The band needs a drummer. I want a toddler-sized humanoid robot that sits on a stool and plays a barrel drum with two sticks, and can also stand up for photos and the bow. It doesn't have to walk, but with both feet planted its hips should dip, sway and twist to the music. It should spread its arms, lift the sticks above its head and look 70 degrees to either side. The eyes light up, one fan blows out of the chest and another out of the top of the head. People come up close after the show, so no finger should reach a running fan.

It stands 800 mm tall, stays inside a 1.5 m wide patch of stage with its arms out, and weighs under 6 kg so one person can lift it into place. The stool exists: a flat seat 160 mm across, 230 mm off the floor, on a single post. The drum's skin is 300 mm across and level with the seat, with its middle 400 mm in front of the seat's middle. Allow 30 g a stick, and 150 beats a minute with the sticks taking turns. It runs at 11.1 V from its own battery for an 8 minute act, and from our 12 V stage supply for longer ones. Commands come from a laptop over a serial cable, or by 2.4 GHz radio. Indoor stages only.

We're building one. We have a small workshop with a lathe, a mill, a welder, a bandsaw and some desktop printers. Outside we can call on foundries, moulders, sheet metal and laser shops, resin and powder printing, routing, rubber, anodising, gear cutting and circuit boards.

The designer's answer:

**What the motions ask for**

A foot that stays planted while the hips dip, sway and twist needs six joints a leg. An arm that spreads, rises and drums needs five: shoulder pitch, shoulder roll, a swing parallel to the elbow, elbow and wrist. With neck and waist that makes 24.

The stool sets the legs. Ankle height 34, ankle block 25 and shin 186 put the knee 245 mm up. The hip's pitch axis sits 14 above the 230 seat, at 244, so the thigh lies level. A 128 thigh puts the toes 210 in front of the hips, and the drum starts at 250.

The drum sets the arms. Seated, the swing axis is 232 above the skin. The skin's middle is √(400² + 232²) = 462 away, and the arm reaches 154 + 154 + 212 = 520.

The mass budget is 4 kg. Adding up estimated links gives about 4.61 kg, over that budget but inside the brief's limit, and I size the loads with it.

**Where the 24 servos go**

All joints use one bought case size, 41 x 21 x 30, with driver and position sensor inside.

| Choice | Taken | Rejected | Why |
|---|---|---|---|
| Two-axis joint (shoulder, hip, ankle) | Roll servo between the limb's plates, pitch servo outboard; axes 25 apart | Both servos in line, tail to nose | Tail 30.5 + nose 10.5 puts the axes 41 apart: 32 mm more in each leg, to be taken out of thigh and shin |
| Turning joints at waist, hips, shoulders | A hub on the horn runs in a flanged bush in the plate | Load on the servo's 6 mm shaft | A level arm tilts the joint with about 1 N m. The 32 mm thrust faces take that as some 30 N; the shaft would leave it to bearings inside the case |
| Limbs | Two 2 mm aluminium plates, 37 apart | Printed nylon channel | Nylon is roughly forty times less stiff, and would need far thicker walls |
| Torso | Flat plates on corner blocks | Folded box | The front must open fully, and a one-off is easier to change one plate at a time |

The outboard servo has a price: it ends the hip's outward roll at 38 degrees and the shoulder's at 120.

**Torque, axis by axis**

Leg servos, also at the waist, give 2.0 N m lasting and 4.1 at stall. Arm servos, also at the neck, give 1.5 and 3.0. Needs use estimated link masses.

| Axis | Worst case | Need, N m | Lasting |
|---|---|---|---|
| Neck | 0.47 kg head, turning only | about 0.1 | 1.5 |
| Waist | 10° in 0.35 s, arms spread: 0.12 kg m² x 5.7 rad/s² | 0.7 | 2.0 |
| Shoulder pitch, roll | Level arm: 9.81 x (0.30 x 0.10 + 0.19 x 0.35) | 0.95 | 1.5 |
| Arm swing | The same, less the shoulder block | 0.8 | 1.5 |
| Elbow | 9.81 x 0.19 x 0.17 | 0.3 | 1.5 |
| Wrist | Hand and stick | 0.1 | 1.5 |
| Hip yaw | The same twist over planted feet, two hips | 0.4 | 2.0 |
| Hip roll | Sway until one foot carries all: 9.81 x (3.4 x 0.04 + 0.62 x 0.08) | 1.8 | 2.0 |
| Hip pitch | 30° bow, arms hanging, two hips: 9.81 x 0.72 kg m x sin 30° / 2 | 1.8 | 2.0 |
| Knee | Standing, thigh at 45°: 18.9 N x 0.09 m | 1.7 | 2.0 |
| Ankle pitch | Half the weight on the heel edge: 23 N x 0.096 m | 2.2 | 2.0 |
| Ankle roll | All the weight on one foot's outer edge: 45 N x 0.073 m | 3.3 | 2.0 |

The ankles pass their lasting torque when the weight rests on both heels' edges, or more than 44 mm to the side of one ankle that carries it all. The 4.1 N m at stall covers both cases in the table for a moment, but not the whole weight on one heel's edge, which asks 4.3, so the motions must be programmed to keep the weight nearer the ankles. Hip roll comes within a tenth of its lasting torque on estimated masses, and has to be worked out again with weighed links.

A limb plate is weakest at the 17 mm neck beside its horn. A leg servo's stall gives 4,100 / (2 x 17.2² / 6) = 42 MPa there, against about 190 at yield.

**Turntables that don't wobble**

A 22.45 hub runs in an acetal bush with 0.09 play. Plate and washer are unmachined sheet, together up to 0.4 off size. So the hub's shoulder ends 0.8 short and is shimmed at assembly, which leaves about 0.05 on each thrust face.

In the two-axis joints, two jaws on the cradle take the outboard servo's torque. A journal on its horn runs in the cradle's cheek, so the servo's two screws only keep it in place.

**Making one of each**

No tool pays at one robot, so the mechanical pieces are cut, bent, printed, sawn or turned.

| Pieces | Material | Process | What it asks of the shape |
|---|---|---|---|
| Limb plates, torso plates, pelvis discs, soles | Aluminium 5052-H32, 2 mm | Laser; some holes reamed or tapped | Flat, with through holes |
| Shoulder and hip forks | 5052-H32, 3 mm | Laser, bent, anodised | 4 mm inner bend radius |
| Cradles, guards, covers, ankle and wrist forks, collar, battery tray | PA12 | Nylon powder printing | 0.2 to 0.3 gaps, closed by crush ribs where servos push in; bearing seats reamed |
| Fan meshes | 5052-H32, 1 mm | Laser | 5 mm holes with 2 mm between them |
| Head panels, chest cover, crown guard, fan ring, eye rings | Acrylic, 2 and 3 mm | Laser | Joined by screws and brackets |
| Corner blocks | 6061-T6 | Sawn, tapped | Plain square bar |
| Hubs; journals | 6061-T6; 7075-T6 | Turned | Drilled for the horn's screws |
| Hub bushes; pivot bushes | Acetal; phosphor bronze | Turned | Bore and seat in one chucking |
| Stick holders | Clear resin | Resin printing | Socket up, supports on the hidden flange |
| Sticks; tips | Acrylic | Sawn tube; turned | Glued spigot |

**Power, boards and leads**

The pack is three lithium cells, 3 Ah, good for 90 A. All servos at lasting torque take 24 x 1.5 = 36 A, and lights, fans and boards about 1 A more, behind a 50 A fuse and a 50 A switch. The stage supply plugs into the pack's socket. Bought too are the servo controller, radio receiver, voltmeter and two 80 mm fans.

Each limb has one 1 mm² trunk with a short lead spliced on for every servo, so a 3 A plug carries only its own servo. Trunks run through the covers' ribs and cross the joints in loose loops. Grommets and ties hold them where they leave the torso.

**Building and opening it**

1. Centre every servo. Build the pelvis round its three servos and shim its turntables.
2. Add torso floor, flanks with their shimmed turntables, back with its boards, and neck deck. The front stays open.
3. Build the head on its collar, then add legs and arms as finished groups.
4. Plug the leads in through the open front, then close the chest.

The chest comes off first for service. Battery, plug and fuse are reached from behind.

**Check against the brief**

The model below still lacks the safety stand, seat strap, locking main lever, close-fitting ankle holes and larger limb fuses asked for here. All hold up its release, as does the missing rise from the stool.

- Height 800 mm: met, 799.8 to the crown's screw tips.
- 1.5 m patch: met, 1,316 with both arms straight.
- Under 6 kg: met on paper at about 4.61; to be weighed.
- 30 g a stick: tube 19, tip 3, and light, spacer and sleeve 7 make about 29; the scales must confirm it.
- Stool and drum: met. The runners' corners lie √(58² + 28²) = 64 from the seat's middle, inside its 80. The shoulders' 226 spacing lands the sticks inside the 300 skin.
- 150 beats a minute: a 48° wrist stroke takes 0.10 s of the 0.4 s beat at rated speed; to be tested on the drum.
- Planted hip motion: the joints are there; balance is to be tested, as there is no balance sensor.
- Standing up for photos and the bow: **missed**, as a person lifts it. With the trunk 20° forward a knee needs only 2.4 - 9.81 x 0.72 x sin 20° / 2 = 1.2 N m, so such a rise must be programmed and tested, with the strap to the stool undone and the stand's line on.
- Arms spread and sticks overhead: met; the shoulders roll to 120° and pitch to 135°, where a straight arm's wrist is 333 x sin 45° = 235 above the shoulder and the crown only 184.
- Lit eyes, two fans, serial cable and radio: all fitted; to be tested.
- Head 70° each way: met at ±80, except with an arm rolled past 100°, when the head's corners allow only 15°.
- 8 minutes: 3 Ah x 0.8 / 13 A = 11 minutes, with the 13 A an estimate; to be tested.
- Longer acts: open. 12 V suits the servos, but the band must tell us whether its stage supply gives 37 A.
- Fingers: met on paper. Alone, the crown's guard, with 8 mm slots and a 10 mm hole over the fan's hub, would stop only thicker fingers from above; a small child's would pass the slots to the blades 9 mm down. The vents in the head's sides are over 30 mm high, and the fan's underside lies just above them. The chest grille's openings are up to 22 mm wide, and an open 35 mm hole in each flank leads to the back of that fan. So both faces of each fan lie behind 5 mm holes, where the test finger for a child under three is 5.6 thick. A mesh covers both faces of the head fan and the front of the chest fan, and the chest frame's own holes cover its back. The head's lower mesh has no fixed hub to rest on, so a 3 mm ring keeps it 3.5 from the rotor. Its holes leave it a plate stiffness of about 1,800 N mm, and a 20 N push bends it by 0.05 x 20 x 37² / 1,800 = 0.8 mm. The air that the meshes cost has to be tested.

Trade-offs I accept, once the changes they ask for are made:

- The servos have no brakes, so limbs sink without power. Standing, the robot would fall, as it would off balance: a slack line from above must tie its torso to a weighted stand, whose foot has to be worked out and tested.
- A squat with level thighs and an upright trunk needs 2.4 N m a knee, above the lasting torque, so until the rise with a forward lean is tested the robot is lifted on and off its stool, also for photos and the bow.
- It can tip backward off the seat. A strap through the pelvis disc's rear window must tie it to the stool's post; it isn't in the model yet, and its size has to be worked out.
- The nylon ankle forks hold about 0.85 N m by friction, then shift up to 1.5° in their screw holes. Ankle roll asks up to 3.3, so those holes must be printed undersize and reamed to the screws.
- A leg's resettable fuse holds 9 A, exactly six servos' lasting current. Warmth lowers that, and a trip drops the leg, so a larger one must be worked out for the torso's heat and the leg socket's 15 A. An arm's holds 8 A for 7.5 A, and needs the same.
- The effect switch's lever and the loops of lead are exposed. A knock on the main lever could stop the drives or start them beside someone's hand, so two shelves on the switch box stand 33 mm out above and below it, just past its tip. From behind or from the side a finger can still move it, so the switch needs a lever that locks until it is pulled out. The loops must be checked for snags in every pose.

design.py (build123d, millimetres) builds the pieces and their assembly, and ends with product, the parts list, where each made piece names the folder of its shop programs. Part 1 of 4:

FILE: design.py
"""An 800 mm drum-playing humanoid with 24 servo joints, two fans and LED eyes."""
import math
from collections import defaultdict
from itertools import accumulate, pairwise

from build123d import *


# Stock, screws and fits
SHEET, PANEL, PCB = 2, 3, 1.6  # aluminium, acrylic, circuit board
M2_HOLE, M3_HOLE, M4_HOLE = 2.2, 3.4, 4.5
M2_MEDIUM_HOLE = 2.4  # ISO 273 medium, in the printed forks
TAPPING_HOLE, TAPPING_PILOT, TAPPING_DEPTH = 2.4, 1.7, 8  # for 2.2 tapping screws
M2_NUT_AF, M2_NUT_H, M3_NUT_AF, M3_LOCK_NUT_H = 4, 1.6, 5.5, 4
PANEL_NUTS = {12: (14, 2.5), 6: (8, 2)}  # across flats and height
LEAD_IN, PLAY, RUNNING = 0.5, 0.2, 0.05  # chamfers, the gap on each side of a printed piece, and the play of a machined fit
CRUSH_RIB = 1  # stands in a printed pocket's gap, and gives to the servo as it is pushed in
SHORT_POST, LONG_POST = 8, 12  # standoffs

# Servo: output along z, horn on top, case toward -x
SERVO_W, SERVO_H, SERVO_NOSE, SERVO_TAIL = 21, 30, 10.5, 30.5
FACE = 18.5  # from the servo's middle to horn, idler and mounting pads
PAD_START, PAD_AT, PAD_PITCH, PAD_DEPTH = 22.5, 27, 14, 5
HORN_D, HORN_T, HORN_PCD, SHAFT_D = 20, 3.2, 15, 6
PILOT_D, PILOT_H, PILOT_HOLE = 6, 1, 6.2
CASE_SEAMS, GEAR_Z, GEAR_D, GEAR_W = (3, -11), 9, 14, 4
CASE_SCREWS, CASE_SCREW_D = [(x, y) for x in (7.5, -19.5) for y in (-7.5, 7.5)], 3.6
PLUG_W, PLUG_T, PLUG_IN, PLUG_OUT, PLUG_GRIP = 9.5, 3.8, 3.5, 3, 0.02  # JST EH, 3 pins
TAIL_SOCKET = Location(Plane((-SERVO_TAIL, 0, -4), (0, -1, 0), (-1, 0, 0)))  # z points out of each socket
BACK_SOCKET = Location(Plane((-16.5, 0, -SERVO_H / 2), (0, 1, 0), (0, 0, -1)))
PAD_HOLES = [(-PAD_AT, side * PAD_PITCH / 2) for side in (1, -1)]
HORN_HOLES = [(HORN_PCD / 2 * math.cos(math.radians(a)), HORN_PCD / 2 * math.sin(math.radians(a))) for a in (45, 135, 225, 315)]

# Axes and pose
HIP_X, ROLL_TO_PITCH, THIGH_L, SHIN_L = 40, 25, 128, 186
HALF, SHOULDER_Z, ARM_L, STICK_REACH = 73, 149, 154, 212  # HALF: from the middle of the torso to each wall
ARM_SWING, LEG_LEAN = 28, 1.3
RANGES = {"neck": (-80, 80), "waist": (-60, 60),  # from standing straight with the arms hanging
          "shoulder pitch": (-135, 135), "shoulder roll": (-5, 120), "arm swing": (-90, 90), "elbow": (0, 120), "wrist": (-70, 70),
          "hip yaw": (-45, 45), "hip roll": (-10, 38), "hip pitch": (-20, 110), "knee": (0, 130), "ankle pitch": (-90, 90), "ankle roll": (-45, 25)}
# Each roll ends outward just before its outboard servo reaches the flank (at any shoulder pitch), the pelvis or the sole.
# The hips are wider than the gap between the arms, so a hanging arm rests and homes at HANG_ROLL. The controller lets it roll further in,
# to bring the sticks together over the drum, only from ARM_AHEAD forward up to level; it also keeps the legs off each other,
# and takes a degree off the hip's outward roll for each five of yaw, which turn the outboard servo under the pelvis.
# The head's corners sweep over the shoulders, so it holds the neck within 15 of the middle while an arm is rolled past 100.
# A leg that is turned inward pitches to 105 only, where its thigh cover stays under the waist band.
HANG_ROLL, ARM_AHEAD = 5, 45

# Limb plates and covers; x runs from the upper axis down the link
END_R, NECK_W, NECK_AT, PLATE_W, PLATE_FULL, CASE_CORNER = 11, 18, 16, 24, 32, 3.5
ARM_RIBS, THIGH_RIBS, SHIN_RIBS = (36, 104), (38, 90), (52, 140)
ARM_SLOTS = [(22, 11, 7), (70, 52, 8), (115, 10, 7)]  # middle, length, width
THIGH_SLOTS = [(22, 11, 7), (51, 12, 8), (64, 8, 7), (77, 12, 8), (106, 11, 7)]
SHIN_SLOTS = [(39, 12, 8), (70, 22, 9), (96, 22, 6), (122, 22, 9), (154, 14, 8)]
COVER_T, RIB_T, RIB_BACK, RIB_EYE, RIB_MOUTH = 1.6, 6, 7, (16, 10), 8
SNAKE = 13  # how far a lead swings aside behind its cover
EAR_T, EAR_DROP, EAR_LAP, EAR_RISE, SLIT_W = 1.2, 9, 7, 0.6, 1.2
UPPER_ARM_COVER, FOREARM_COVER, THIGH_COVER, SHIN_COVER = (28, 124), (26, 122), (33, 100), (18, 150)
FOREARM_EARS, THIGH_EARS, SHIN_EARS = (50, 98), (50, 82), (66, 118)
FOREARM_SLITS, THIGH_SLITS, SHIN_SLITS = (60, 94), (54, 80), (72, 110)
SLIT = [(-3, 11), (2, 6), (-1.5, 0.3)]  # one bow of a curly slit

# Forks, and the cradle of each two-axis joint
FORK_T, FORK_BEND, FORK_BASE = 3, 4, 4  # prongs; the inner radius of a bent fork, and the base of a printed one
FORK_PLAY = 0.3  # at the idler, which slides out on its pin to meet the prong
SHOULDER_FORK, HIP_FORK, FLAT_FORK = 34, 20.5, 32  # from the axis to the back of the base
FLAT_FORK_HOLES = [(x, y) for x in (-6.5, 6.5) for y in (-15, 15)]
CHEEK_IN, CHEEK_OUT, CRADLE_FLOOR, CRADLE_EAR, CRADLE_EAR_T = 10.8, 18, 3, 21, 4
CRADLE_TOP = SERVO_TAIL - ROLL_TO_PITCH
BRIDGE_T, INSERT_D, INSERT_L = 6, 4, 4
JAW_X, JAW_ROOT, JAW_END, JAW_RIBS, CHEEK_RIB = 27, -7, -18, (0, -15), 13  # the jaws round the outboard servo
RUNNER_L, RUNNER_DROP = 56, 14  # under the hip's pitch axis
JOURNAL_SEAT, JOURNAL_L, JOURNAL_FLANGE_T, JOURNAL_BORE, JOURNAL_SPIGOT, JOURNAL_RECESS = 10, 6, 1, 4, (6.1, 0.9), 2.5
PIVOT_D, PIVOT_L, PIVOT_FLANGE, PIVOT_FLANGE_T, PIVOT_BORE, PIVOT_CHAMFER = 5.95, 2.9, 10, 1, 3.2, 0.3
CHEEK_WINDOW, EAR_GAP, DRIVER_WAY = ((0, -9), 22, 9, 3), 7, 4.6  # a window is its middle, width, height and corner
GUARD_T, GUARD_FLAP, GUARD_SPINE = 2, 2, 10
FLAP_FROM, FLAP_TO, FLAP_SHOULDER, FLAP_TIP, FLAP_ARM = -22, 4, -9, 2, (-14, -6)
SADDLE_W, SADDLE_T, SADDLE_FOOT, SADDLE_PITCH = 12, 2.5, 7, 56

# Turntables of waist, hip yaw and shoulder pitch: a hub on the horn runs in a bush, and grips the plate between two thrust faces
BUSH_SEAT, BUSH_PRESS, BUSH_PLAY, BUSH_FLANGE_T, BUSH_CHAMFER = 25, 0.06, 0.09, 1.2, 0.3
THRUST_D, WASHER_T, SLIDE_T, SLIDE_BORE = 32, 2, 3, 22.8
HUB_D, HUB_SPIGOT, HUB_SPIGOT_HOLE = 22.45, 8, 8.2
BUSH_BORE = HUB_D + BUSH_PLAY + BUSH_PRESS  # as turned: the seat closes it by the whole press, and BUSH_PLAY is left
# Plate and washer are sheet, together up to 0.4 off their size. So the hub's shoulder ends short, and is shimmed at assembly: gauge how deep it lies
# under the washer's face, and take the next thicker pack of one or two shims (0.3 to 1.3, in tenths). The mean shim is drawn, with RUNNING on each thrust face.
# The horn's four screws are as long as that shim needs. With a thinner pack, 2 x 4 shim washers under their heads make up the difference,
# so that their tips stay inside the horn and off the servo's case.
SHIM_D, SHIM_T, SHIM_SET = 22, 0.8, (0.3, 0.4, 0.5, 0.6, 0.8)
HUB_TOP, WAIST_HUB_TOP = SHEET + WASHER_T + RUNNING, SHEET + SLIDE_T + RUNNING  # from the horn, over the shim
HUB_H, WAIST_HUB_H = HUB_TOP - SHIM_T, WAIST_HUB_TOP - SHIM_T
HUB_REACH = HUB_TOP + SHEET  # from the horn to the back of a fork
SHOULDER_X = HALF + HUB_REACH + SHOULDER_FORK
WAIST_SCREWS, HEAD_HOLE = [(8, 0), (0, 8), (-8, 0), (0, -8)], 4.3

# Feet
SOLE_W, SOLE_TOE, SOLE_HEEL, SOLE_INNER, SOLE_CORNER = 100, 82, 96, 27, 8
SOLE_HOLES = [(23, -48, 11), (23, 54, 11), (64, -73, 4), (64, 87, 4)]

# Sticks; z runs from the fork's base toward the tip
STICK_D, STICK_WALL, STICK_ROOT, STICK_BOLT = 18, 2, 13, 26
HOLDER_L, HOLDER_D, HOLDER_FLANGE, HOLDER_DISC, HOLDER_W = 40, 25, 6, 27, 28
SLEEVE_BORE, SLEEVE_D, SLEEVE_L, SLEEVE_SEAT, STICK_CHAMFER = 17.5, 21, 9, 21.3, 0.8  # stretched on the stick, the sleeve fills its seat
HOLDER_PORT, HOLDER_SLOT, STICK_BOLT_HOLE, NUT_POCKET = 9, (11.5, 5), 4.2, 2
TIP_SPIGOT, TIP_SPIGOT_D, TIP_BORE, TIP_BORE_L, ROD_D, ROD_L = 8, 13.7, 6.2, 7, 6, 134
LIGHT_FUSE_R, LIGHT_FUSE_L, LIGHT_FUSE_X, LIGHT_D = 1.5, 16, 4, 1  # the fuse lies across the back of the forearm's lower rib
LUG_W, RIB_LUG_X, PORT_ROUND = 9, 10, 0.4  # a lug for a tie on each side of the wrist, and the rounded edges of the holder's slot
ROD_LEDS, ROD_PITCH, ROD_SPACER_BORE, ROD_SPACER_L = 12, 10, 5.5, 5
STICK_L = STICK_REACH - FLAT_FORK - STICK_ROOT - STICK_D / 2

# Pelvis
DISC_R, BAND_R, BAND_END, BAND_POST = 61, 63, 12, 7
BAND_POSTS = [(x, -44) for x in (-36, 36)]
DISC_PORT, DISC_PORT_D, DISC_WINDOW = (0, -36), 28, ((0, 46), 36, 14, 6)
SLIDE_PORTS, SLIDE_PORT_D, SLIDE_KEY = [(0, -32), (-30, -22), (30, -22)], 24, 5

# Torso; z from the underside of its floor
SIDE_H, DECK_Z, DECK_R, PLATE_CORNER = 183, 185, 82, 8
BLOCK, BLOCK_L, BLOCK_STEP = 12, 16, 4  # corner blocks
BLOCK_AT = HALF - BLOCK / 2
CORNER_Z, FLOOR_BLOCK_Y, DECK_BLOCK_X = (88, 169), 26, 36
FRAME_W, FRAME_WAIST, TONGUE_W = 144, 78, 82
FLANK_CUT, FLANK_PORT, FLANK_PORT_D = (-45, 75), (43, 122), 35
FLANK_WINDOWS, FLANK_VENT, FLANK_SPARE = [((2, 32), 15, 18, 2), ((54, 74), 26, 7, 3)], [(24, 167), (46, 178)], (54, 165)
FLOOR_PORTS, FLOOR_PORT_D, DECK_PORTS, DECK_PORT_D = [(42, 2), (32, 36), (30, -38)], 22, [(34, -28), (34, 30)], 26
BELLY_WINDOW, FRAME_SPARES, FAN_NUT_HOLE = ((0, 52), 41, 56, 7), (10, 20, 30, 50), 8
FRAME_CORNER_HOLE, FLANK_EDGE_HOLES, DECK_SPARE = (56, 86), (118, 131), 22
AIR_SLOTS, AIR_PITCH, AIR_SLOT, AIR_Z = 7, 12, (30, 7), 100
NOTCH_Y, NOTCH_X, NOTCH_H = 44, 41, 38
BELLY_Z, BELLY_H, BELLY_R, BELLY_T, BELLY_SCREW, BELLY_BOSS = 56, 35, 28, 1.6, 35, 7
CORE_Z, COMMA_R, COMMA_HEAD, COMMA_BELLY, HALO_R, HALO_W, HALO_SWEEP = 122, 34, 11, (-18, 9), 49, 5.5, 54
COVER_FLANK, KEYHOLE, KEYHOLE_END = [(46, -49), (70, -32)], [(19, -76), (10.5, -63), (17, -47)], -90  # from the grille's centre
COVER_POSTS = [(x, z) for x in (-57, 57) for z in (96, 175)]
METER_Z, METER_PITCH, METER_SIZE, METER_EAR = 52, 54, (45, 24, 10), 2
METER_SCREWS = [(side * METER_PITCH / 2, METER_Z) for side in (1, -1)]
LAMP_AT, LAMP_D, LAMP_BODY = (-30, 25), 8, 14
BOX_WALL, BOX_PROUD, BOX_GAP, BOX_TAB, BOX_SCREW = 2, 2, 0.3, 5, (58, 43)
MAIN_SWITCH, EFFECT_SWITCH = (-65, 20), (-48.5, 20)  # x, z
LEVER_GUARD = (20, 33, 3)  # width, reach and thickness of the shelves above and below the main lever
TOGGLE_TILT = 13
BATTERY, BATTERY_Y, BATTERY_PLAY = (34, 130, 26), 6, 1.5
PULL_TAB, PULL_TAB_AT = (0.3, 65, 12), (64, 16)  # along the pack and above its underside
TRAY_T, TRAY_WALL, TRAY_H, TRAY_BRIDGES, TRAY_BRIDGE_W, TRAY_LUG = 4, 2, 11, (-27, 44), 14, (34, 54)
SCREW_COVER = (30, 1)  # keeps the waist's screws off the pack
BAR, BAR_X, BAR_Z, FOAM = (58, 10), 24, 8, (30, 7, 4.2)  # the foam is 6 thick, and drawn as the battery squeezes it
TRAY_SCREWS, BAR_SCREWS = [(x, 62) for x in (-BAR_X, BAR_X)], [(x, BAR_Z) for x in (-BAR_X, BAR_X)]
LEAD_PORTS = [(-30, 27), (30, 27), (-52, 142)]  # in the back plate
GROMMET, FLANK_GROMMET, HEAD_GROMMET = (16, 12, 21, 2), (FLANK_PORT_D, 28, 42, 2.2), (12, 8, 16, 2)  # hole, bore, outside and lip
TIE_W, TIE_T, TIE_HEAD, TIE_WEB, TIE_ROOM, TIE_SLOT = 2.5, 1, (5, 4.7, 3.6), 6, 4.5, (2, 3.5)  # cable ties
FLANK_TIE, HEAD_TIE, SERIAL_TIE, LEG_TIE_Y = (16, 96), (-57, 122), (60, 50), 60
HEAD_LOOP = 32  # how far the head's leads hang below their tie: the slack for the neck's whole range

# Boards
POWER_BOARD, POWER_HOLES, POWER_Z, BOARD_HOLE = (104, 70), (94, 60), 87, 3.2
POWER_PLUGS = {"supply": (0, -27), "main switch": (-19, -27), "left leg": (35, -27), "waist": (19, -27), "right leg": (-35.5, -27),
               "left arm": (32, 27), "neck": (0, 27), "right arm": (-32, 27), "head fan": (-16, 27), "eyes": (16, 27),
               "controller": (-44, 10), "effect switch": (-44, -3), "voltmeter": (44, -14), "lamp": (44, -5), "core fan": (44, 4), "core": (43, 14)}
UPRIGHT_PLUGS = ("controller", "effect switch", "voltmeter", "lamp", "core fan", "core")
PH_PITCH, EH_PITCH, MR30_PITCH, VH_PITCH, XT60_PITCH = 2, 2.5, 3.5, 3.96, 7.2
MAIN_D, TRUNK_D, SERVICE_LOOP = 4.3, 1.9, 26  # over the 6 and 1 mm2 cores; radius of the spare turn in each lead to the chest
CONTROLLER, CONTROLLER_HOLES, CONTROLLER_AT, RECEIVER, RECEIVER_AT = (48, 38), (40, 30), (-16, 149), (30, 18, 9), (36, 149)
CORE_BOARD, CORE_PITCH, CORE_BOARD_Z, CORE_LEDS, CORE_PLUG = (128, 16), 118, 130, (-32, -16, 16, 32), (0, 0)
EYE_BOARD, EYE_LEDS, EYE_LED_R, EYE_PLUG_Y = (32, 24), 6, 5, 8

# Main fuse: a MIDI link on two studs at the back of the power board, in a holder that lines the back plate's window, under a lid
FUSE_AT, FUSE_PITCH, FUSE_HOLE, FUSE_STRIP, FUSE_BODY, FUSE_BELLY = (-9, -14), 30, 5.3, (41, 12, 0.8), (16, 12, 8), 2.5  # on the board; the body's depth under the strip
STUD_D, STUD_L, STUD_COLLAR_D, STUD_COLLAR_H, STUD_PIN = 5, 8, 9, 3, 5.2
FUSE_NUT_AF, FUSE_NUT_H, FUSE_NUT_FLANGE, FUSE_NUT_EDGE = 8, 5, 11.8, 1  # DIN 6923 M5
SERVICE_WINDOW = ((FUSE_AT[0], 67), 50, 30, 4)
WELL, WELL_FLANGE, WELL_T, LEAD_ROOM, SOCKET_WAY = (44, 14, 2), (68, 34, 4), 2, 3.5, (16.5, 9, 1)  # LEAD_ROOM is over the board's solder joints; SOCKET_WAY takes an XT60 plug
FUSE_LID, FUSE_LID_LIP, WELL_PITCH, WELL_SCREW_Z = (68, 17, 4), 1.2, 59, 57
LID_SCREWS, WELL_SCREWS = ([(FUSE_AT[0] + side * WELL_PITCH / 2, z) for side in (1, -1)] for z in (POWER_Z + FUSE_AT[1], WELL_SCREW_Z))
FUSE_STUDS = [(FUSE_AT[0] + side * FUSE_PITCH / 2, FUSE_AT[1]) for side in (1, -1)]

# Fans: the 80 mm standard frame
FAN, FAN_T, FAN_PITCH, FAN_HOLE, FAN_BORE, FAN_HUB, FAN_STRUT, FAN_BLADES = 80, 10, 71.5, 4.3, 76, 30, 2, 9
FAN_HOLES = [(x * FAN_PITCH / 2, y * FAN_PITCH / 2) for x in (-1, 1) for y in (-1, 1)]
MESH_T, MESH_HOLE, MESH_PITCH, RING_BORE = 1, 5, 7, 74  # the holes are narrower than a small child's finger
MESH_HOLES = [(x, y) for x, y in ((MESH_PITCH * (i + j % 2 / 2), MESH_PITCH * j * math.sqrt(0.75)) for i in range(-6, 6) for j in range(-6, 7))
              if math.hypot(x, y) < (FAN_BORE - MESH_HOLE) / 2]

# Head; from its centre
HEAD, HEAD_CORNER = 130, 9
INSIDE = HEAD / 2 - PANEL
COLLAR_D, COLLAR_H, COLLAR_HUB, COLLAR_RIM, COLLAR_SEAT, COLLAR_SPOKE = 112, 6, 5.3, 5, 7, 10
COLLAR_SCREWS = [(x, y) for x in (-28, 28) for y in (-28, 28)]
BRACKET_T, BRACKET_W, BRACKET_NEAR, BRACKET_FAR, BRACKET_LEGS = SHEET, 10, 10, 14, (22, 18)  # the chin's bracket shows through the middle of the mouth
BRACKET_HIGH, BRACKET_LOW = 36, -47
EYE_X, EYE_Z, EYE_D, PUPIL_D, EYE_PITCH = 39, 18, 33, 16, 23.5
NOSE_Z, EAR_AT, MOUTH, MOUTH_W = 7, (28, -3), [(-34, -37), (0, -42), (34, -37)], 2.4
KNOB_D, KNOB_L, KNOB_NOTCH, KNOB_LIP, KNOB_FLAT, KNOB_BALL = 17, 25, 5, 1.5, 11, 16
SPIRAL_AT, SPIRAL_STEP, SPIRAL_W, SPIRAL_HALF_TURNS = (-27, -32), 3.5, 2.2, 5  # the narrowest slot that the laser cuts in the panel
HEAD_NOTCH, TEMPLE_VENT, BROW_HOLE = (36, -19), [(-8, 10), (38, 44), (-43, 44), (-39, 28)], (23, 51)
CROWN_HOLES, CROWN_HOLE_D, CROWN_WASHER = (100, 100), 5, (2.2, 9, 1)
HEAD_PORT, HEAD_FLOOR_PORT = (-42, -35), 40
CROWN_SLOTS, CROWN_SLOT_W, CROWN_EYE = [(12, 36), (23, 62), (34, 70)], 8, 10  # radius and sweep; a small child's finger passes the slots, and the mesh below stops it
RIM_D, RIM_T, RIM_X, GLASSES_OFF, TEMPLE_X = 55, 3, 38, 7, 68

# The ties' lugs at the wrist, on the forearm's cover and on the stick holder
RIB_LUGS = {side: Location(Plane((ARM_RIBS[1], side * RIB_LUG_X, -RIB_BACK - TIE_SLOT[0] - SHEET), (1, 0, 0), (0, 0, -1))) for side in (1, -1)}
HOLDER_LUG = Location(Plane((HOLDER_D / 2 + TIE_SLOT[0] + SHEET, 0, TIE_WEB / 2), (0, 0, 1), (1, 0, 0)))

LOW = (Align.CENTER, Align.CENTER, Align.MIN)
HIGH = (Align.CENTER, Align.CENTER, Align.MAX)
CUT = Mode.SUBTRACT


# ---------------------------------------------------------------- features that many pieces share

def slab(x, y, z, mode=Mode.ADD):
    """A box between the limits x, y and z."""
    with Locations((sum(x) / 2, sum(y) / 2, sum(z) / 2)):
        Box(abs(x[1] - x[0]), abs(y[1] - y[0]), abs(z[1] - z[0]), mode=mode)


def bore(start, way, d, length, mode=CUT):
    """A round hole, or a boss, from start along way."""
    with Locations(Location(Plane(start, z_dir=way))):
        Cylinder(d / 2, length, align=LOW, mode=mode)


def holes(points, d):
    with Locations(*points):
        Circle(d / 2, mode=CUT)


def window(at, width, height, corner):
    with Locations(at):
        RectangleRounded(width, height, corner, mode=CUT)


def both(points):
    """The points and their mirror images in x."""
    return [(side * x, y) for x, y in points for side in (1, -1)]


def grid(size, at=(0, 0)):
    return [(at[0] + x * size[0] / 2, at[1] + y * size[1] / 2) for x in (-1, 1) for y in (-1, 1)]


def symmetric(half):
    """An outline from its right half, listed from the bottom up."""
    return half + [(-x, y) for x, y in reversed(half)]


def arc_slot(centre, radius, start, sweep, width):
    ends = [(centre[0] + radius * math.cos(math.radians(a)), centre[1] + radius * math.sin(math.radians(a))) for a in (start, start + sweep / 2, start + sweep)]
    SlotArc(Edge.make_three_point_arc(*ends), width, mode=CUT)


def tie_slots(at, turn=0):
    """For a cable tie round a web; the lead runs along y unless it is turned."""
    with Locations(Location(at, turn)), GridLocations(TIE_WEB + TIE_SLOT[0], 0, 2, 1):
        RectangleRounded(*TIE_SLOT, 0.4, mode=CUT)


def tie_lug(at):
    """A printed bridge for a cable tie; at lies on its web, with z toward the lead, which runs along y."""
    with Locations(at):
        Box(TIE_WEB, LUG_W, SHEET + TIE_SLOT[0] + 1, align=HIGH)
    with Locations(at * Pos(0, 0, -SHEET)):
        Box(TIE_WEB, TIE_SLOT[1], TIE_SLOT[0], align=HIGH, mode=CUT)


def servo_seat(x, y):
    """Holes for a servo's two mounting pads, its case toward +y."""
    holes([(x + across, y - along) for along, across in PAD_HOLES], M2_HOLE)


# ---------------------------------------------------------------- bought parts

def make_screw(d, length):
    """Pan head, cross recess; also the tapping screws."""
    head_d, head_h = {2: (4, 1.6), 2.2: (4.2, 1.8), 3: (5.6, 2.4), 4: (8, 3.1)}[d]
    with BuildPart() as screw:
        Cylinder(head_d / 2, head_h, align=LOW)
        fillet(screw.edges().sort_by(Axis.Z)[-1], head_h / 2)
        Cylinder(d / 2, length, align=HIGH)
        with Locations((0, 0, head_h)), PolarLocations(0, 2, angular_range=180):
            Box(head_d / 2, head_d / 8, head_h, mode=CUT)
    return screw.part


def make_nut(d, across_flats, height):
    """Nuts and hexagon standoffs."""
    with BuildPart() as nut:
        with BuildSketch():
            RegularPolygon(across_flats / 2, 6, major_radius=False)
            Circle(d / 2, mode=CUT)
        extrude(amount=height)
    return nut.part


def make_insert():
    with BuildPart() as insert:
        Cylinder(INSERT_D / 2, INSERT_L, align=HIGH)
        Hole(3 / 2)
    return insert.part


def make_servo_case():
    """Motor, four spur stages, two ball bearings, potentiometer and driver are inside."""
    with BuildPart() as case:
        with BuildSketch():
            with Locations(((SERVO_NOSE - SERVO_TAIL) / 2, 0)):
                RectangleRounded(SERVO_NOSE + SERVO_TAIL, SERVO_W, 2)
        extrude(amount=FACE, both=True)
        for side in (1, -1):
            slab((-PAD_START, SERVO_NOSE), (-SERVO_W, SERVO_W), (side * SERVO_H / 2, side * FACE), CUT)
            for x, y in PAD_HOLES:
                bore((x, y, side * FACE), (0, 0, -side), 2, PAD_DEPTH)
        with Locations(TAIL_SOCKET, BACK_SOCKET):
            Box(PLUG_W, PLUG_T, PLUG_IN, align=HIGH, mode=CUT)
            Box(2, PLUG_T / 2 + 0.6, PLUG_IN, align=(Align.CENTER, Align.MIN, Align.MAX), mode=CUT)  # keyway
        with BuildSketch(Plane.XY.offset(-SERVO_H / 2)):  # sunk heads of the four case screws
            with Locations(*CASE_SCREWS):
                Circle(CASE_SCREW_D / 2)
                Circle(CASE_SCREW_D / 2 - 0.3, mode=CUT)
                with PolarLocations(0, 2, angular_range=180):
                    Rectangle(CASE_SCREW_D / 2, 0.5)
        extrude(amount=0.6, mode=CUT)
        with BuildSketch(*[Plane.XY.offset(z) for z in CASE_SEAMS]):  # seams between the three case sections
            with Locations(((SERVO_NOSE - SERVO_TAIL) / 2, 0)):
                Rectangle(SERVO_NOSE + SERVO_TAIL + 2, SERVO_W + 2)
                RectangleRounded(SERVO_NOSE + SERVO_TAIL - 0.6, SERVO_W - 0.6, 1.7, mode=CUT)
        extrude(amount=0.4, mode=CUT)
        Cylinder(SHAFT_D / 2 + 0.025, SERVO_H, mode=CUT)
        with Locations((0, 0, GEAR_Z)):
            Cylinder(GEAR_D / 2 + 0.1, GEAR_W + 0.1, mode=CUT)  # room of the output gear
    return case.part


def make_servo_output(idler):
    """Output shaft with its gear and horn, and an idler where a fork or a second plate needs one."""
    with BuildPart() as output:
        Cylinder(SHAFT_D / 2, SERVO_H + 1 if idler else SERVO_H - 1)
        bore((0, 0, 0), (0, 0, 1), SHAFT_D, FACE, Mode.ADD)
        with Locations((0, 0, GEAR_Z)):
            Cylinder(GEAR_D / 2, GEAR_W)
        for side in (1, -1) if idler else (1,):
            bore((0, 0, side * FACE), (0, 0, -side), HORN_D, HORN_T, Mode.ADD)
            bore((0, 0, side * FACE), (0, 0, side), PILOT_D, PILOT_H, Mode.ADD)
            for x, y in HORN_HOLES:
                bore((x, y, side * FACE), (0, 0, -side), 2, HORN_T)
            with Locations((0, 0, side * (FACE + PILOT_H))), PolarLocations(0, 2, angular_range=180):
                Box(3.2, 0.7, 1.6, mode=CUT)  # the centre screw's recess
    return output.part


def make_servo_plug():
    with BuildPart() as plug:
        slab((-PLUG_W / 2 - PLUG_GRIP, PLUG_W / 2 + PLUG_GRIP), (-PLUG_T / 2, PLUG_T / 2), (-PLUG_IN, PLUG_OUT))
        slab((-0.9, 0.9), (0, PLUG_T / 2 + 0.5), (-PLUG_IN, PLUG_OUT))  # key
    return plug.part


def make_fan_frame():
    """Air leaves by the struts, on z = 0."""
    with BuildPart() as frame:
        with BuildSketch():
            RectangleRounded(FAN, FAN, 4)
            Circle(FAN_BORE / 2, mode=CUT)
            holes(FAN_HOLES, FAN_HOLE)
        extrude(amount=FAN_T)
        with BuildSketch():
            Circle(FAN_HUB / 2)
            with PolarLocations(0, 2, angular_range=180):
                Rectangle(FAN_BORE + 1, 3)
        extrude(amount=FAN_STRUT)
        bore((0, 0, 0), (0, 0, 1), 6, FAN_T - 3, Mode.ADD)  # bearing tube
    return frame.part


def make_fan_rotor():
    low, high = FAN_STRUT + 0.4, FAN_T - 0.5
    with BuildPart() as rotor:
        bore((0, 0, low), (0, 0, 1), FAN_HUB, high - low, Mode.ADD)
        with Locations((0, 0, (low + high) / 2)), PolarLocations((FAN_BORE + FAN_HUB) / 4 - 2, FAN_BLADES):
            Box((FAN_BORE - FAN_HUB) / 2, 12, 0.8, rotation=(28, 0, 0))
        bore((0, 0, 0), (0, 0, 1), 6.1, FAN_T - 2.9)
    return rotor.part


def toggle_sizes(d):
    """Case length, width and depth, bush, lever with its cap, terminal length and pitch of a toggle switch."""
    return {12: (29, 17.5, 20, 12, 22, 8, 9.5), 6: (13.2, 7.9, 9.7, 9, 20, 4, 4.7)}[d]


def make_toggle_body(d):
    length, width, depth, bush, _, tag, pitch = toggle_sizes(d)
    with BuildPart() as body:
        Box(length, width, depth, align=HIGH)
        Cylinder(d / 2, bush, align=LOW)
        with Locations((0, 0, -depth)), GridLocations(pitch, 0, 3, 1):
            Box(0.8, d / 2, tag, align=HIGH)
        bore((0, 0, bush), (0, 0, -1), 0.72 * d + 0.1, 0.72 * d)
    return body.part


def make_toggle_lever(d):
    """About its pivot, with the coloured cap."""
    lever = toggle_sizes(d)[4]
    with BuildPart() as part:
        Sphere(0.36 * d)
        Cone(0.17 * d, d / 6 + 1.5, lever, align=LOW)
        with Locations((0, 0, lever)):
            Sphere(d / 6 + 1.6)
    return part.part


def make_lamp():
    with BuildPart() as lamp:
        Cylinder(LAMP_D / 2, LAMP_BODY, align=HIGH)
        Cylinder(LAMP_D / 2 + 2, 8, align=LOW)
        fillet(lamp.edges().sort_by(Axis.Z)[-1], 4)
    return lamp.part


def make_serial_plug():
    with BuildPart() as plug:
        Box(11, 7, 16, align=LOW)
        fillet(plug.edges().filter_by(Axis.Z), 1)
        slab((-4.5, 4.5), (-2.5, 2.5), (16, 22))
    return plug.part


def make_voltmeter():
    width, height, depth = METER_SIZE
    with BuildPart() as meter:
        Box(width, height, depth, align=LOW)
        with BuildSketch():
            SlotCenterToCenter(METER_PITCH, 7)
            holes(both([(METER_PITCH / 2, 0)]), M2_HOLE)
        extrude(amount=METER_EAR)
        with BuildSketch(Plane.XY.offset(depth)):  # three digits
            with GridLocations(12, 7.5, 3, 2):
                Rectangle(8, 6.5)
                Rectangle(5.5, 4, mode=CUT)
        extrude(amount=-0.3, mode=CUT)
    return meter.part


def make_battery():
    with BuildPart() as battery:
        Box(*BATTERY, align=LOW)
        fillet(battery.edges().filter_by(Axis.Y).group_by(Axis.Z)[-1], 3)
    return battery.part


def make_foam_pad():
    with BuildPart() as pad:
        Box(*FOAM, align=LOW)
    return pad.part


def make_screw_cover():
    with BuildPart() as cover:
        Cylinder(SCREW_COVER[0] / 2, SCREW_COVER[1], align=HIGH)
    return cover.part


def make_pull_tab():
    with BuildPart() as tab:
        Box(*PULL_TAB, align=(Align.MIN, Align.CENTER, Align.CENTER))
        fillet(tab.edges().filter_by(Axis.X), 3)
    return tab.part


def make_cable_tie():
    """Round a web under z = 0 and the leads that run along y over it."""
    with BuildPart() as tie:
        with BuildSketch(Plane.XZ):
            with Locations((0, (TIE_ROOM - SHEET) / 2)):
                RectangleRounded(TIE_WEB + 2 * TIE_T, SHEET + TIE_ROOM + 2 * TIE_T, TIE_T)
                Rectangle(TIE_WEB, SHEET + TIE_ROOM, mode=CUT)
        extrude(amount=TIE_W / 2, both=True)
        with Locations((0, 0, TIE_ROOM)):
            Box(*TIE_HEAD, align=LOW)
    return tie.part


def make_main_fuse():
    """The strip's underside is z = 0."""
    with BuildPart() as fuse:
        with BuildSketch():
            RectangleRounded(*FUSE_STRIP[:2], 2)
            holes(both([(FUSE_PITCH / 2, 0)]), FUSE_HOLE)
        extrude(amount=FUSE_STRIP[2])
        with Locations((0, 0, -FUSE_BELLY)):
            Box(*FUSE_BODY, align=LOW)
    return fuse.part


def make_fuse_stud():
    """Its pin and collar are soldered into the board, whose face is z = 0."""
    with BuildPart() as stud:
        Cylinder(STUD_D / 2, STUD_COLLAR_H + STUD_L, align=LOW)
        chamfer(stud.edges().sort_by(Axis.Z)[-1], LEAD_IN)
        Cylinder(STUD_COLLAR_D / 2, STUD_COLLAR_H, align=LOW)
        Cylinder(STUD_PIN / 2, PCB, align=HIGH)
    return stud.part


def make_fuse_nut():
    with BuildPart() as nut:
        add(make_nut(STUD_D, FUSE_NUT_AF, FUSE_NUT_H))
        add(make_sleeve(STUD_D, FUSE_NUT_FLANGE, FUSE_NUT_EDGE))
    return nut.part


def make_light_fuse():
    """Beside the ground core in one shrink sleeve, which fills its tie's loop; the lead runs along z."""
    with BuildPart() as fuse:
        with BuildSketch():
            RectangleRounded(TIE_WEB, TIE_ROOM, LIGHT_FUSE_R)
        extrude(amount=LIGHT_FUSE_L / 2, both=True)
        fillet(fuse.edges().filter_by(Plane.XY), LEAD_IN)
    return fuse.part


def make_controller():
    with BuildPart() as controller:
        with BuildSketch():
            RectangleRounded(*CONTROLLER, 2)
            holes(grid(CONTROLLER_HOLES), M3_HOLE)
        extrude(amount=PCB)
        slab((-6, 6), (-6, 6), (PCB, PCB + 1.5))  # processor
        for side in (1, -1):  # sockets
            slab((-14, 14), (side * 12, side * 18), (PCB, PCB + 8))
            slab((side * 17, side * 23), (-8, 8), (PCB, PCB + 8))
    return controller.part


def make_receiver():
    with BuildPart() as receiver:
        Box(*RECEIVER, align=LOW)
        fillet(receiver.edges().filter_by(Axis.Z), 2)
        bore((RECEIVER[0] / 2 - 4, 0, RECEIVER[2] / 2), (0, 1, 0), 1.5, 28, Mode.ADD)  # aerial
    return receiver.part


def make_sleeve(inside, outside, length):
    with BuildPart() as sleeve:
        Cylinder(outside / 2, length, align=LOW)
        Hole(inside / 2)
    return sleeve.part


def make_grommet(hole, inside, outside, lip, wall=SHEET):
    """The plate's outer face is z = 0."""
    with BuildPart() as grommet:
        with Locations((0, 0, lip / 2), (0, 0, -wall - lip / 2)):
            Cylinder(outside / 2, lip)
        fillet(grommet.edges().filter_by(GeomType.CIRCLE), 0.4 * lip)
        Cylinder(hole / 2, wall, align=HIGH)
        Hole(inside / 2)
        fillet([e for e in grommet.edges().filter_by(GeomType.CIRCLE) if abs(e.radius - inside / 2) < 0.01], 0.2 * lip)
    return grommet.part


def make_light_rod():
    """From the tip's end toward the root."""
    with BuildPart() as rod:
        Cylinder(ROD_D / 2, ROD_L, align=LOW)
        with Locations(*[(0, 0, ROD_L - ROD_SPACER_L - 4 - k * ROD_PITCH) for k in range(ROD_LEDS)]):
            Box(ROD_D + 1, 4, 4)  # LEDs
    return rod.part


def make_lashes():
    with BuildPart() as lashes:
        with BuildSketch():
            with BuildLine():
                band = CenterArc((0, 0), EYE_D / 2 + 0.45, 30, 120)
            SlotArc(band, 0.8)
        extrude(amount=2)
        with BuildSketch(Plane.XY.offset(1.5)):
            with PolarLocations(EYE_D / 2 + 0.4, 13, 33, 114, endpoint=True):
                Polygon((0, -0.4), (5.5, 0), (0, 0.4), align=None)
        extrude(amount=0.5)
    return lashes.part


def make_glasses():
    """Origin between the rims, on their back; the temples run along +y."""
    ear_y, ear_z = HEAD / 2 + GLASSES_OFF + EAR_AT[0], EAR_AT[1] + KNOB_NOTCH - EYE_Z
    with BuildPart() as glasses:
        with BuildSketch(Plane.XZ):
            with Locations((0, NOSE_Z + KNOB_NOTCH - EYE_Z)):
                Rectangle(2 * RIM_X - RIM_D + 3, 8, align=(Align.CENTER, Align.MIN))
            with Locations(*both([(TEMPLE_X, 0)])):
                Rectangle(2 * RIM_T + 2, 5, align=Align.CENTER)
            with Locations(*both([(RIM_X, 0)])):
                Circle(RIM_D / 2)
                Circle(RIM_D / 2 - RIM_T, mode=CUT)
        extrude(amount=RIM_T)
        with BuildSketch(Plane.YZ.offset(TEMPLE_X), Plane.YZ.offset(-TEMPLE_X - RIM_T)):
            Polygon((0, -2), (ear_y - 35, -3), (ear_y - 9, ear_z), (ear_y + 8, ear_z), (ear_y + 16, ear_z - 16), (ear_y + 19, ear_z - 14),
                    (ear_y + 10, ear_z + 3), (ear_y - 8, ear_z + 3), (ear_y - 34, 0), (0, 2), align=None)
        extrude(amount=RIM_T)
    return glasses.part


# ---------------------------------------------------------------- limbs

def link_plate(length, ends, ribs, slots):
    """Each end sits on a "horn" (also an idler or a pivot bush) or on a servo's "case"."""
    rim = []
    for end, axis, way in zip(ends, (0, length), (1, -1)):
        stations = [(0, END_R - 3), (NECK_AT, NECK_W / 2), (PLATE_FULL, PLATE_W / 2)] if end == "horn" else [(PAD_START, SERVO_W / 2), (PLATE_FULL + 10, PLATE_W / 2)]
        rim += [(axis + way * x, y) for x, y in stations][::way]
    with BuildPart() as plate:
        with BuildSketch() as outline:
            Polygon(*[(x, -y) for x, y in rim], *rim[::-1], align=None)
            for end, axis, way in zip(ends, (0, length), (1, -1)):
                if end == "horn":
                    with Locations((axis, 0)):
                        Circle(END_R)
                    fillet([v for v in outline.vertices() if abs(v.X - axis) < END_R and abs(v.Y) > 1], 8)
                    holes([(axis + x, y) for x, y in HORN_HOLES], M2_HOLE)
                    holes([(axis, 0)], PILOT_HOLE)
                else:
                    fillet([v for v in outline.vertices() if abs(v.X - axis - way * PAD_START) < 0.01], CASE_CORNER)
                    holes([(axis - way * x, y) for x, y in PAD_HOLES], M2_HOLE)
            holes([(x, 0) for x in ribs], TAPPING_HOLE)
            for x, slot_length, width in slots:
                with Locations((x, 0)):
                    SlotOverall(slot_length, width, mode=CUT)
        extrude(amount=SHEET)
    return plate.part


def make_arm_plate():
    return link_plate(ARM_L, ("horn", "case"), ARM_RIBS, ARM_SLOTS)


def make_thigh_plate():
    return link_plate(THIGH_L, ("horn", "horn"), THIGH_RIBS, THIGH_SLOTS)


def make_shin_plate():
    return link_plate(SHIN_L, ("case", "horn"), SHIN_RIBS, SHIN_SLOTS)


def link_cover(ends, ribs, ears=None, slits=(), bulge=1):
    """z points to the front. The ribs space the two plates; their eyes open to the back, and slip over the lead that is already there."""
    edge, front = FACE + SHEET, PLATE_W / 2 + COVER_T
    with BuildPart() as cover:
        with BuildSketch(Plane.XY.offset(PLATE_W / 2)):
            with Locations((sum(ends) / 2, 0)):
                RectangleRounded(ends[1] - ends[0], 2 * edge, 2)
            for x in slits:
                for side in (1, -1):
                    SlotArc(Edge.make_three_point_arc(*[(x + along * bulge, side * across) for along, across in SLIT]), SLIT_W, mode=CUT)
        extrude(amount=COVER_T)
        with BuildSketch(*[Plane.YZ.offset(x) for x in ribs]) as rib:
            with Locations((0, -RIB_BACK)):
                Rectangle(2 * FACE, RIB_BACK + PLATE_W / 2, align=(Align.CENTER, Align.MIN))
                Rectangle(RIB_MOUTH, RIB_BACK, align=(Align.CENTER, Align.MIN), mode=CUT)
            chamfer(rib.vertices().group_by(Axis.Y)[0], 2 * LEAD_IN)
            window((0, 1), *RIB_EYE, 4)
        extrude(amount=RIB_T / 2, both=True)
        for side in (1, -1):
            for x in ribs:
                bore((x, side * FACE, 0), (0, -side, 0), TAPPING_PILOT, TAPPING_DEPTH)
            if ears:
                slab(ears, (side * (edge - EAR_LAP), side * (edge + EAR_T)), (PLATE_W / 2, front + EAR_RISE))
                slab(ears, (side * (edge + PLAY), side * (edge + EAR_T)), (PLATE_W / 2 - EAR_DROP, PLATE_W / 2))
    return cover.part


def make_upper_arm_cover():
    return link_cover(UPPER_ARM_COVER, ARM_RIBS)


def make_forearm_cover():
    """With a lug for either arm behind the lower rib: the light's fuse is tied to the outboard one."""
    with BuildPart() as cover:
        add(link_cover(FOREARM_COVER, ARM_RIBS, FOREARM_EARS, FOREARM_SLITS))
        for lug in RIB_LUGS.values():
            tie_lug(lug)
    return cover.part


def make_thigh_cover():
    return link_cover(THIGH_COVER, THIGH_RIBS, THIGH_EARS, THIGH_SLITS, -1)


def make_shin_cover():
    return link_cover(SHIN_COVER, SHIN_RIBS, SHIN_EARS, SHIN_SLITS, -1)


def fork(reach, base, inner_r, outer_r, screw_hole):
    """The servo's axis is y with its horn toward -y, and the base lies toward +z."""
    width = 2 * FACE + FORK_PLAY
    with BuildPart() as part:
        with BuildSketch(Plane.XZ.offset(-FORK_PLAY / 2)):
            Rectangle(2 * END_R, reach, align=(Align.CENTER, Align.MIN))
            Circle(END_R)
        extrude(amount=width / 2 + FORK_T, both=True)
        fillet(part.edges().filter_by(Axis.X).group_by(Axis.Z)[-1], outer_r)
        with BuildSketch(Plane.YZ):
            with Locations((FORK_PLAY / 2, reach - base)):
                RectangleRounded(width, 2 * reach, inner_r, align=(Align.CENTER, Align.MAX))
        extrude(amount=END_R, both=True, mode=CUT)
        for (x, z), d in [((0, 0), PILOT_HOLE)] + [(at, screw_hole) for at in HORN_HOLES]:
            bore((x, -FACE - FORK_T, z), (0, 1, 0), d, width + 2 * FORK_T)
    return part.part


def bent_fork(reach):
    """Bent from sheet, on a turntable's hub."""
    with BuildPart() as part:
        add(fork(reach, FORK_T, FORK_BEND, FORK_BEND + FORK_T, M2_HOLE))
        slab((-PILOT_HOLE / 2, PILOT_HOLE / 2), (-2 * FACE, 2 * FACE), (-END_R, 0), CUT)  # way in for the horn's pilot
        for (x, y), d in [((0, 0), HUB_SPIGOT_HOLE)] + [(at, M2_HOLE) for at in HORN_HOLES]:
            bore((x, y, reach - FORK_T), (0, 0, 1), d, FORK_T)
    return part.part


def make_shoulder_fork():
    return bent_fork(SHOULDER_FORK)


def make_hip_fork():
    return bent_fork(HIP_FORK)


def make_flat_fork():
    """Printed; its whole base is screwed to a sole or a stick holder."""
    with BuildPart() as part:
        add(fork(FLAT_FORK, FORK_BASE, 1.2, FORK_T, M2_MEDIUM_HOLE))
        chamfer([e for e in part.edges().filter_by(GeomType.CIRCLE) if abs(e.center().Y) < FACE + 1 and e.radius > END_R - 0.01], LEAD_IN)
        slab((-PILOT_HOLE / 2, PILOT_HOLE / 2), (-FACE - PILOT_H - PLAY, FACE + PILOT_H + PLAY), (-END_R, 0), CUT)  # way in for the horn's pilot
        for (x, y), d in [((0, 0), PILOT_HOLE)] + [(at, M2_MEDIUM_HOLE) for at in FLAT_FORK_HOLES]:
            bore((x, y, FLAT_FORK - FORK_BASE), (0, 0, 1), d, FORK_BASE)
    return part.part


def make_horn_plate():
    with BuildPart() as plate:
        with BuildSketch():
            Circle(END_R)
            Circle(PILOT_HOLE / 2, mode=CUT)
            with PolarLocations(HORN_PCD / 2, 8):
                Circle(M2_HOLE / 2, mode=CUT)
        extrude(amount=SHEET)
    return plate.part

def make_cradle():
    """Roll axis y at the origin, pitch axis along x below it. The link turns in both cheeks; the pitch servo hangs on the link's
    outer plate and on the bridge at +x, and two jaws take its torque."""
    bottom, pad_z, ear = -SERVO_TAIL - CRADLE_FLOOR, PAD_AT - ROLL_TO_PITCH, FACE + CRADLE_EAR_T
    plate_out, jaw_in = FACE + SHEET, SERVO_W / 2 + PLAY
    with BuildPart() as cradle:
        with BuildSketch(Plane.YZ) as cheek:
            Polygon(*symmetric([(ear, bottom), (ear, -CRADLE_EAR), (CHEEK_OUT, -CRADLE_EAR), (CHEEK_OUT, CRADLE_TOP)]), align=None)
            fillet(cheek.vertices().group_by(Axis.Y)[-1], 5)
            fillet(cheek.vertices().group_by(Axis.Y)[0], 2)
            window(*CHEEK_WINDOW)
        extrude(amount=CHEEK_OUT, both=True)
        slab((-CHEEK_IN, CHEEK_IN), (-FACE - PLAY, FACE + PLAY), (-SERVO_TAIL, CRADLE_TOP), CUT)  # the roll servo's pocket
        chamfer([e for e in cradle.edges().filter_by(Axis.X) if abs(e.center().Z + CRADLE_EAR) < 0.01 and abs(abs(e.center().Y) - FACE - PLAY) < 0.01], 0.4)
        slab((-EAR_GAP / 2, EAR_GAP / 2), (-ear, ear), (-SERVO_TAIL, 0), CUT)
        slab((-CHEEK_IN, CHEEK_IN), (-SERVO_H / 2, SERVO_H / 2), (bottom, -SERVO_TAIL), CUT)
        with BuildSketch(Plane.YZ.offset(CHEEK_OUT)) as jaws:
            Polygon(*symmetric([(CHEEK_OUT, JAW_END), (CHEEK_OUT, CRADLE_TOP)]), align=None)
            fillet(jaws.vertices(), 5)
            Rectangle(2 * jaw_in, -2 * JAW_END, mode=CUT)
        extrude(amount=JAW_X - CHEEK_OUT)
        chamfer([e for e in cradle.edges().filter_by(Axis.Z).group_by(Axis.X)[-1] if abs(e.center().Y) < jaw_in + 0.01], LEAD_IN)
        slab((CHEEK_OUT, plate_out + LEAD_IN), (-ear, ear), (JAW_END, JAW_ROOT), CUT)  # the outer plate swings here
        slab((CHEEK_OUT, plate_out), (-jaw_in, jaw_in), (PAD_START - ROLL_TO_PITCH, CRADLE_TOP))  # bridge
        bore((CHEEK_OUT, 0, -ROLL_TO_PITCH), (-1, 0, 0), HORN_D + 1, JOURNAL_RECESS)  # room for the journal's flange and screws
        bore((CHEEK_OUT, 0, -ROLL_TO_PITCH), (-1, 0, 0), JOURNAL_SEAT, CHEEK_OUT - CHEEK_IN)
        bore((-CHEEK_OUT, 0, -ROLL_TO_PITCH), (1, 0, 0), INSERT_D, CHEEK_OUT - CHEEK_IN)
        for side in (1, -1):
            for z in JAW_RIBS:
                slab((plate_out + LEAD_IN, JAW_X - LEAD_IN), (side * SERVO_W / 2, side * jaw_in), (z - CRUSH_RIB / 2, z + CRUSH_RIB / 2))
            for y in (CHEEK_RIB, -CHEEK_RIB):
                slab((side * SERVO_W / 2, side * CHEEK_IN), (y - CRUSH_RIB / 2, y + CRUSH_RIB / 2), (-SERVO_TAIL, CRADLE_TOP - 1))
            for x in (across + beside * M2_HOLE for _, across in PAD_HOLES for beside in (1, -1)):
                slab((x - CRUSH_RIB / 2, x + CRUSH_RIB / 2), (side * FACE, side * (FACE + PLAY)), (-SERVO_TAIL, -PAD_START))
        for _, across in PAD_HOLES:
            bore((across, -ear, -PAD_AT), (0, 1, 0), M2_HOLE, 2 * ear)
            bore((0, across, pad_z), (1, 0, 0), M2_HOLE, plate_out)
            bore((plate_out - BRIDGE_T, across, pad_z), (-1, 0, 0), DRIVER_WAY, 2 * FACE)  # counterbore and driver's way
    return cradle.part


def make_hip_cradle():
    """With two runners that the robot sits on; the thigh plates clear the seat, and the lead passes between the runners."""
    top, bottom = -SERVO_TAIL, -ROLL_TO_PITCH - RUNNER_DROP
    with BuildPart() as cradle:
        add(make_cradle())
        with BuildSketch(Plane.YZ.offset(CHEEK_IN), Plane.YZ.offset(-CHEEK_OUT)) as runner:
            Polygon(*symmetric([(RUNNER_L / 2, bottom), (RUNNER_L / 2, bottom + CRADLE_FLOOR), (FACE + CRADLE_EAR_T, top)]), align=None)
            fillet(runner.vertices().group_by(Axis.Y)[0], 1)
        extrude(amount=CHEEK_OUT - CHEEK_IN)
        bore((CHEEK_OUT, 0, -ROLL_TO_PITCH), (-1, 0, 0), HORN_D + 1, JOURNAL_RECESS)
    return cradle.part


def make_horn_journal():
    """Screwed with the link's outer plate to the pitch servo's horn; it runs in the cradle's outer cheek."""
    spigot_d, spigot_l = JOURNAL_SPIGOT
    with BuildPart() as journal:
        Cylinder((JOURNAL_SEAT - RUNNING) / 2, JOURNAL_FLANGE_T + JOURNAL_L, align=LOW)
        chamfer(journal.edges().sort_by(Axis.Z)[-1], PIVOT_CHAMFER)
        Cylinder(HORN_D / 2, JOURNAL_FLANGE_T, align=LOW)
        Cylinder(spigot_d / 2, spigot_l, align=HIGH)
        Hole(JOURNAL_BORE / 2)
        for x, y in HORN_HOLES:
            bore((x, y, 0), (0, 0, 1), M2_HOLE, JOURNAL_FLANGE_T)
    return journal.part


def make_servo_guard():
    """In the outboard servo's own coordinates: a bumper over its back, with a flap on each side."""
    back, side_y = -FACE - GUARD_T, SERVO_W / 2 + PLAY
    with BuildPart() as guard:
        with BuildSketch(Plane.XZ) as flap:
            Polygon((FLAP_FROM, back), (FLAP_TO, back), (FLAP_TO, FLAP_SHOULDER), ((FLAP_FROM + FLAP_TO) / 2, FLAP_TIP), (FLAP_FROM, FLAP_SHOULDER), align=None)
            fillet(flap.vertices().sort_by(Axis.Y)[2:], 4)
        extrude(amount=side_y + GUARD_FLAP, both=True)
        slab((-SERVO_TAIL, SERVO_NOSE), (-side_y, side_y), (-SERVO_H / 2, FACE), CUT)
        for side in (1, -1):
            for gap in ((-PAD_START, FLAP_ARM[0]), (FLAP_ARM[1], SERVO_NOSE)):
                slab(gap, (side * GUARD_SPINE / 2, side * side_y), (back, 0), CUT)
        slab((-SERVO_TAIL, -PAD_START), (-SERVO_W / 2, SERVO_W / 2), (back, -FACE))
        slab((-PAD_START, FLAP_ARM[0]), (-GUARD_SPINE / 2, GUARD_SPINE / 2), (back, -FACE))
        for x, y in PAD_HOLES:
            bore((x, y, back), (0, 0, 1), M2_HOLE, GUARD_T)
    return guard.part


def make_pivot_bush():
    with BuildPart() as bush:
        Cylinder(PIVOT_D / 2, PIVOT_L, align=LOW)
        chamfer(bush.edges().sort_by(Axis.Z)[0], PIVOT_CHAMFER)
        bore((0, 0, PIVOT_L), (0, 0, 1), PIVOT_FLANGE, PIVOT_FLANGE_T, Mode.ADD)
        bore((0, 0, 0), (0, 0, 1), PIVOT_BORE, PIVOT_L + PIVOT_FLANGE_T)
    return bush.part


def make_hub_bush():
    """Pressed into the plate from the servo's side; the flange lies on z = 0."""
    with BuildPart() as bush:
        Cylinder((BUSH_SEAT + BUSH_PRESS) / 2, SHEET - 0.1, align=HIGH)
        chamfer(bush.edges().sort_by(Axis.Z)[0], BUSH_CHAMFER)
        Cylinder(THRUST_D / 2, BUSH_FLANGE_T, align=LOW)
        Hole(BUSH_BORE / 2)
    return bush.part


def hub(height, spigot, tapped_holes=()):
    """z = 0 is the horn's face. The skirt centres on the horn's rim, and runs under the flange of the bush."""
    with BuildPart() as part:
        bore((0, 0, -HORN_T), (0, 0, 1), HUB_D, HORN_T + height, Mode.ADD)
        chamfer(part.edges().sort_by(Axis.Z)[-1], BUSH_CHAMFER)
        bore((0, 0, height), (0, 0, 1), HUB_SPIGOT, spigot, Mode.ADD)
        chamfer(part.edges().sort_by(Axis.Z)[-1], BUSH_CHAMFER)
        bore((0, 0, -HORN_T), (0, 0, 1), THRUST_D, HORN_T - BUSH_FLANGE_T - RUNNING, Mode.ADD)
        bore((0, 0, 0), (0, 0, -1), HORN_D + RUNNING, HORN_T)
        for (x, y), d in [((0, 0), PILOT_HOLE)] + [(at, M2_HOLE) for at in HORN_HOLES] + [(at, 3) for at in tapped_holes]:
            bore((x, y, 0), (0, 0, 1), d, height + spigot)
    return part.part


def make_fork_hub():
    return hub(HUB_H, SHIM_T + 2 * SHEET)


def make_hub_shim():
    """Sets a turntable's end play. Its larger holes are for the screws of the torso's floor."""
    with BuildPart() as shim:
        with BuildSketch():
            Circle(SHIM_D / 2)
            Circle(HUB_SPIGOT_HOLE / 2, mode=CUT)
            holes(HORN_HOLES, M2_HOLE)
            holes(WAIST_SCREWS, M3_HOLE)
        extrude(amount=SHIM_T)
    return shim.part


def make_slide_washer():
    return make_sleeve(SLIDE_BORE, THRUST_D, WASHER_T)


def make_thrust_disc():
    """Clamped between the hub's shim and the fork."""
    with BuildPart() as disc:
        with BuildSketch():
            Circle(THRUST_D / 2)
            Circle(HUB_SPIGOT_HOLE / 2, mode=CUT)
            holes(HORN_HOLES, M2_HOLE)
        extrude(amount=SHEET)
    return disc.part


def make_sole():
    """The left sole, ankle at the origin; turned over, it is the right one."""
    with BuildPart() as sole:
        with BuildSketch():
            with Locations((SOLE_W / 2 - SOLE_INNER, (SOLE_HEEL - SOLE_TOE) / 2)):
                RectangleRounded(SOLE_W, SOLE_TOE + SOLE_HEEL, SOLE_CORNER)
            for x, y, d in SOLE_HOLES:
                holes([(x, y)], d)
            holes(FLAT_FORK_HOLES, 2)  # tapped M2
        extrude(amount=SHEET)
    return sole.part


def make_stick_holder():
    with BuildPart() as holder:
        with BuildSketch():
            RectangleRounded(2 * END_R, 2 * FACE + 2, 3)
            holes(FLAT_FORK_HOLES, M2_HOLE)
        extrude(amount=HOLDER_FLANGE)
        with BuildSketch(Plane.XY.offset(HOLDER_FLANGE)):  # nut pockets
            with Locations(*FLAT_FORK_HOLES):
                RegularPolygon((M2_NUT_AF + 0.1) / 2, 6, major_radius=False)
        extrude(amount=-NUT_POCKET, mode=CUT)
        bore((0, 0, 0), (0, 0, -1), PILOT_D, 2, Mode.ADD)
        chamfer(holder.edges().sort_by(Axis.Z)[0], LEAD_IN)
        bore((0, 0, 0), (0, 0, 1), HOLDER_D, HOLDER_L, Mode.ADD)
        bore((0, -HOLDER_W / 2, STICK_BOLT), (0, 1, 0), HOLDER_DISC, HOLDER_W, Mode.ADD)
        bore((0, 0, HOLDER_FLANGE), (0, 0, 1), STICK_D - 2 * STICK_WALL, HOLDER_L)
        bore((0, 0, STICK_ROOT), (0, 0, 1), STICK_D + 2 * PLAY, HOLDER_L)
        bore((0, 0, HOLDER_L - SLEEVE_L), (0, 0, 1), SLEEVE_SEAT, SLEEVE_L)
        chamfer(holder.faces().sort_by(Axis.Z)[-1].inner_wires()[0].edges(), LEAD_IN)
        bore((0, -HOLDER_W / 2, STICK_BOLT), (0, 1, 0), M4_HOLE, HOLDER_W)
        with BuildSketch(Plane.YZ):  # the light's lead passes here with its plug
            with Locations((0, HOLDER_PORT)):
                RectangleRounded(*HOLDER_SLOT, 1)
        extrude(amount=HOLDER_D, mode=CUT)
        fillet([e for e in holder.edges(Select.LAST) if e.geom_type != GeomType.LINE or abs(e.tangent_at().X) < 0.5], PORT_ROUND)
        tie_lug(HOLDER_LUG)
    return holder.part


def make_stick():
    with BuildPart() as stick:
        Cylinder(STICK_D / 2, STICK_L, align=LOW)
        chamfer(stick.edges().sort_by(Axis.Z)[0], STICK_CHAMFER)  # leads into the sleeve
        Cylinder(STICK_D / 2 - STICK_WALL, STICK_L, align=LOW, mode=CUT)
        bore((0, -STICK_D, STICK_BOLT - STICK_ROOT), (0, 1, 0), STICK_BOLT_HOLE, 2 * STICK_D)
    return stick.part


def make_stick_tip():
    with BuildPart() as tip:
        with BuildSketch(Plane.XZ):
            with BuildLine():
                Polyline((0, STICK_D / 2), (0, TIP_BORE_L - TIP_SPIGOT), (TIP_BORE / 2, TIP_BORE_L - TIP_SPIGOT), (TIP_BORE / 2, -TIP_SPIGOT), (TIP_SPIGOT_D / 2 - LEAD_IN, -TIP_SPIGOT),
                         (TIP_SPIGOT_D / 2, LEAD_IN - TIP_SPIGOT), (TIP_SPIGOT_D / 2, 0), (STICK_D / 2, 0))
                CenterArc((0, 0), STICK_D / 2, 0, 90)
            make_face()
        revolve(axis=Axis.Z)
    return tip.part
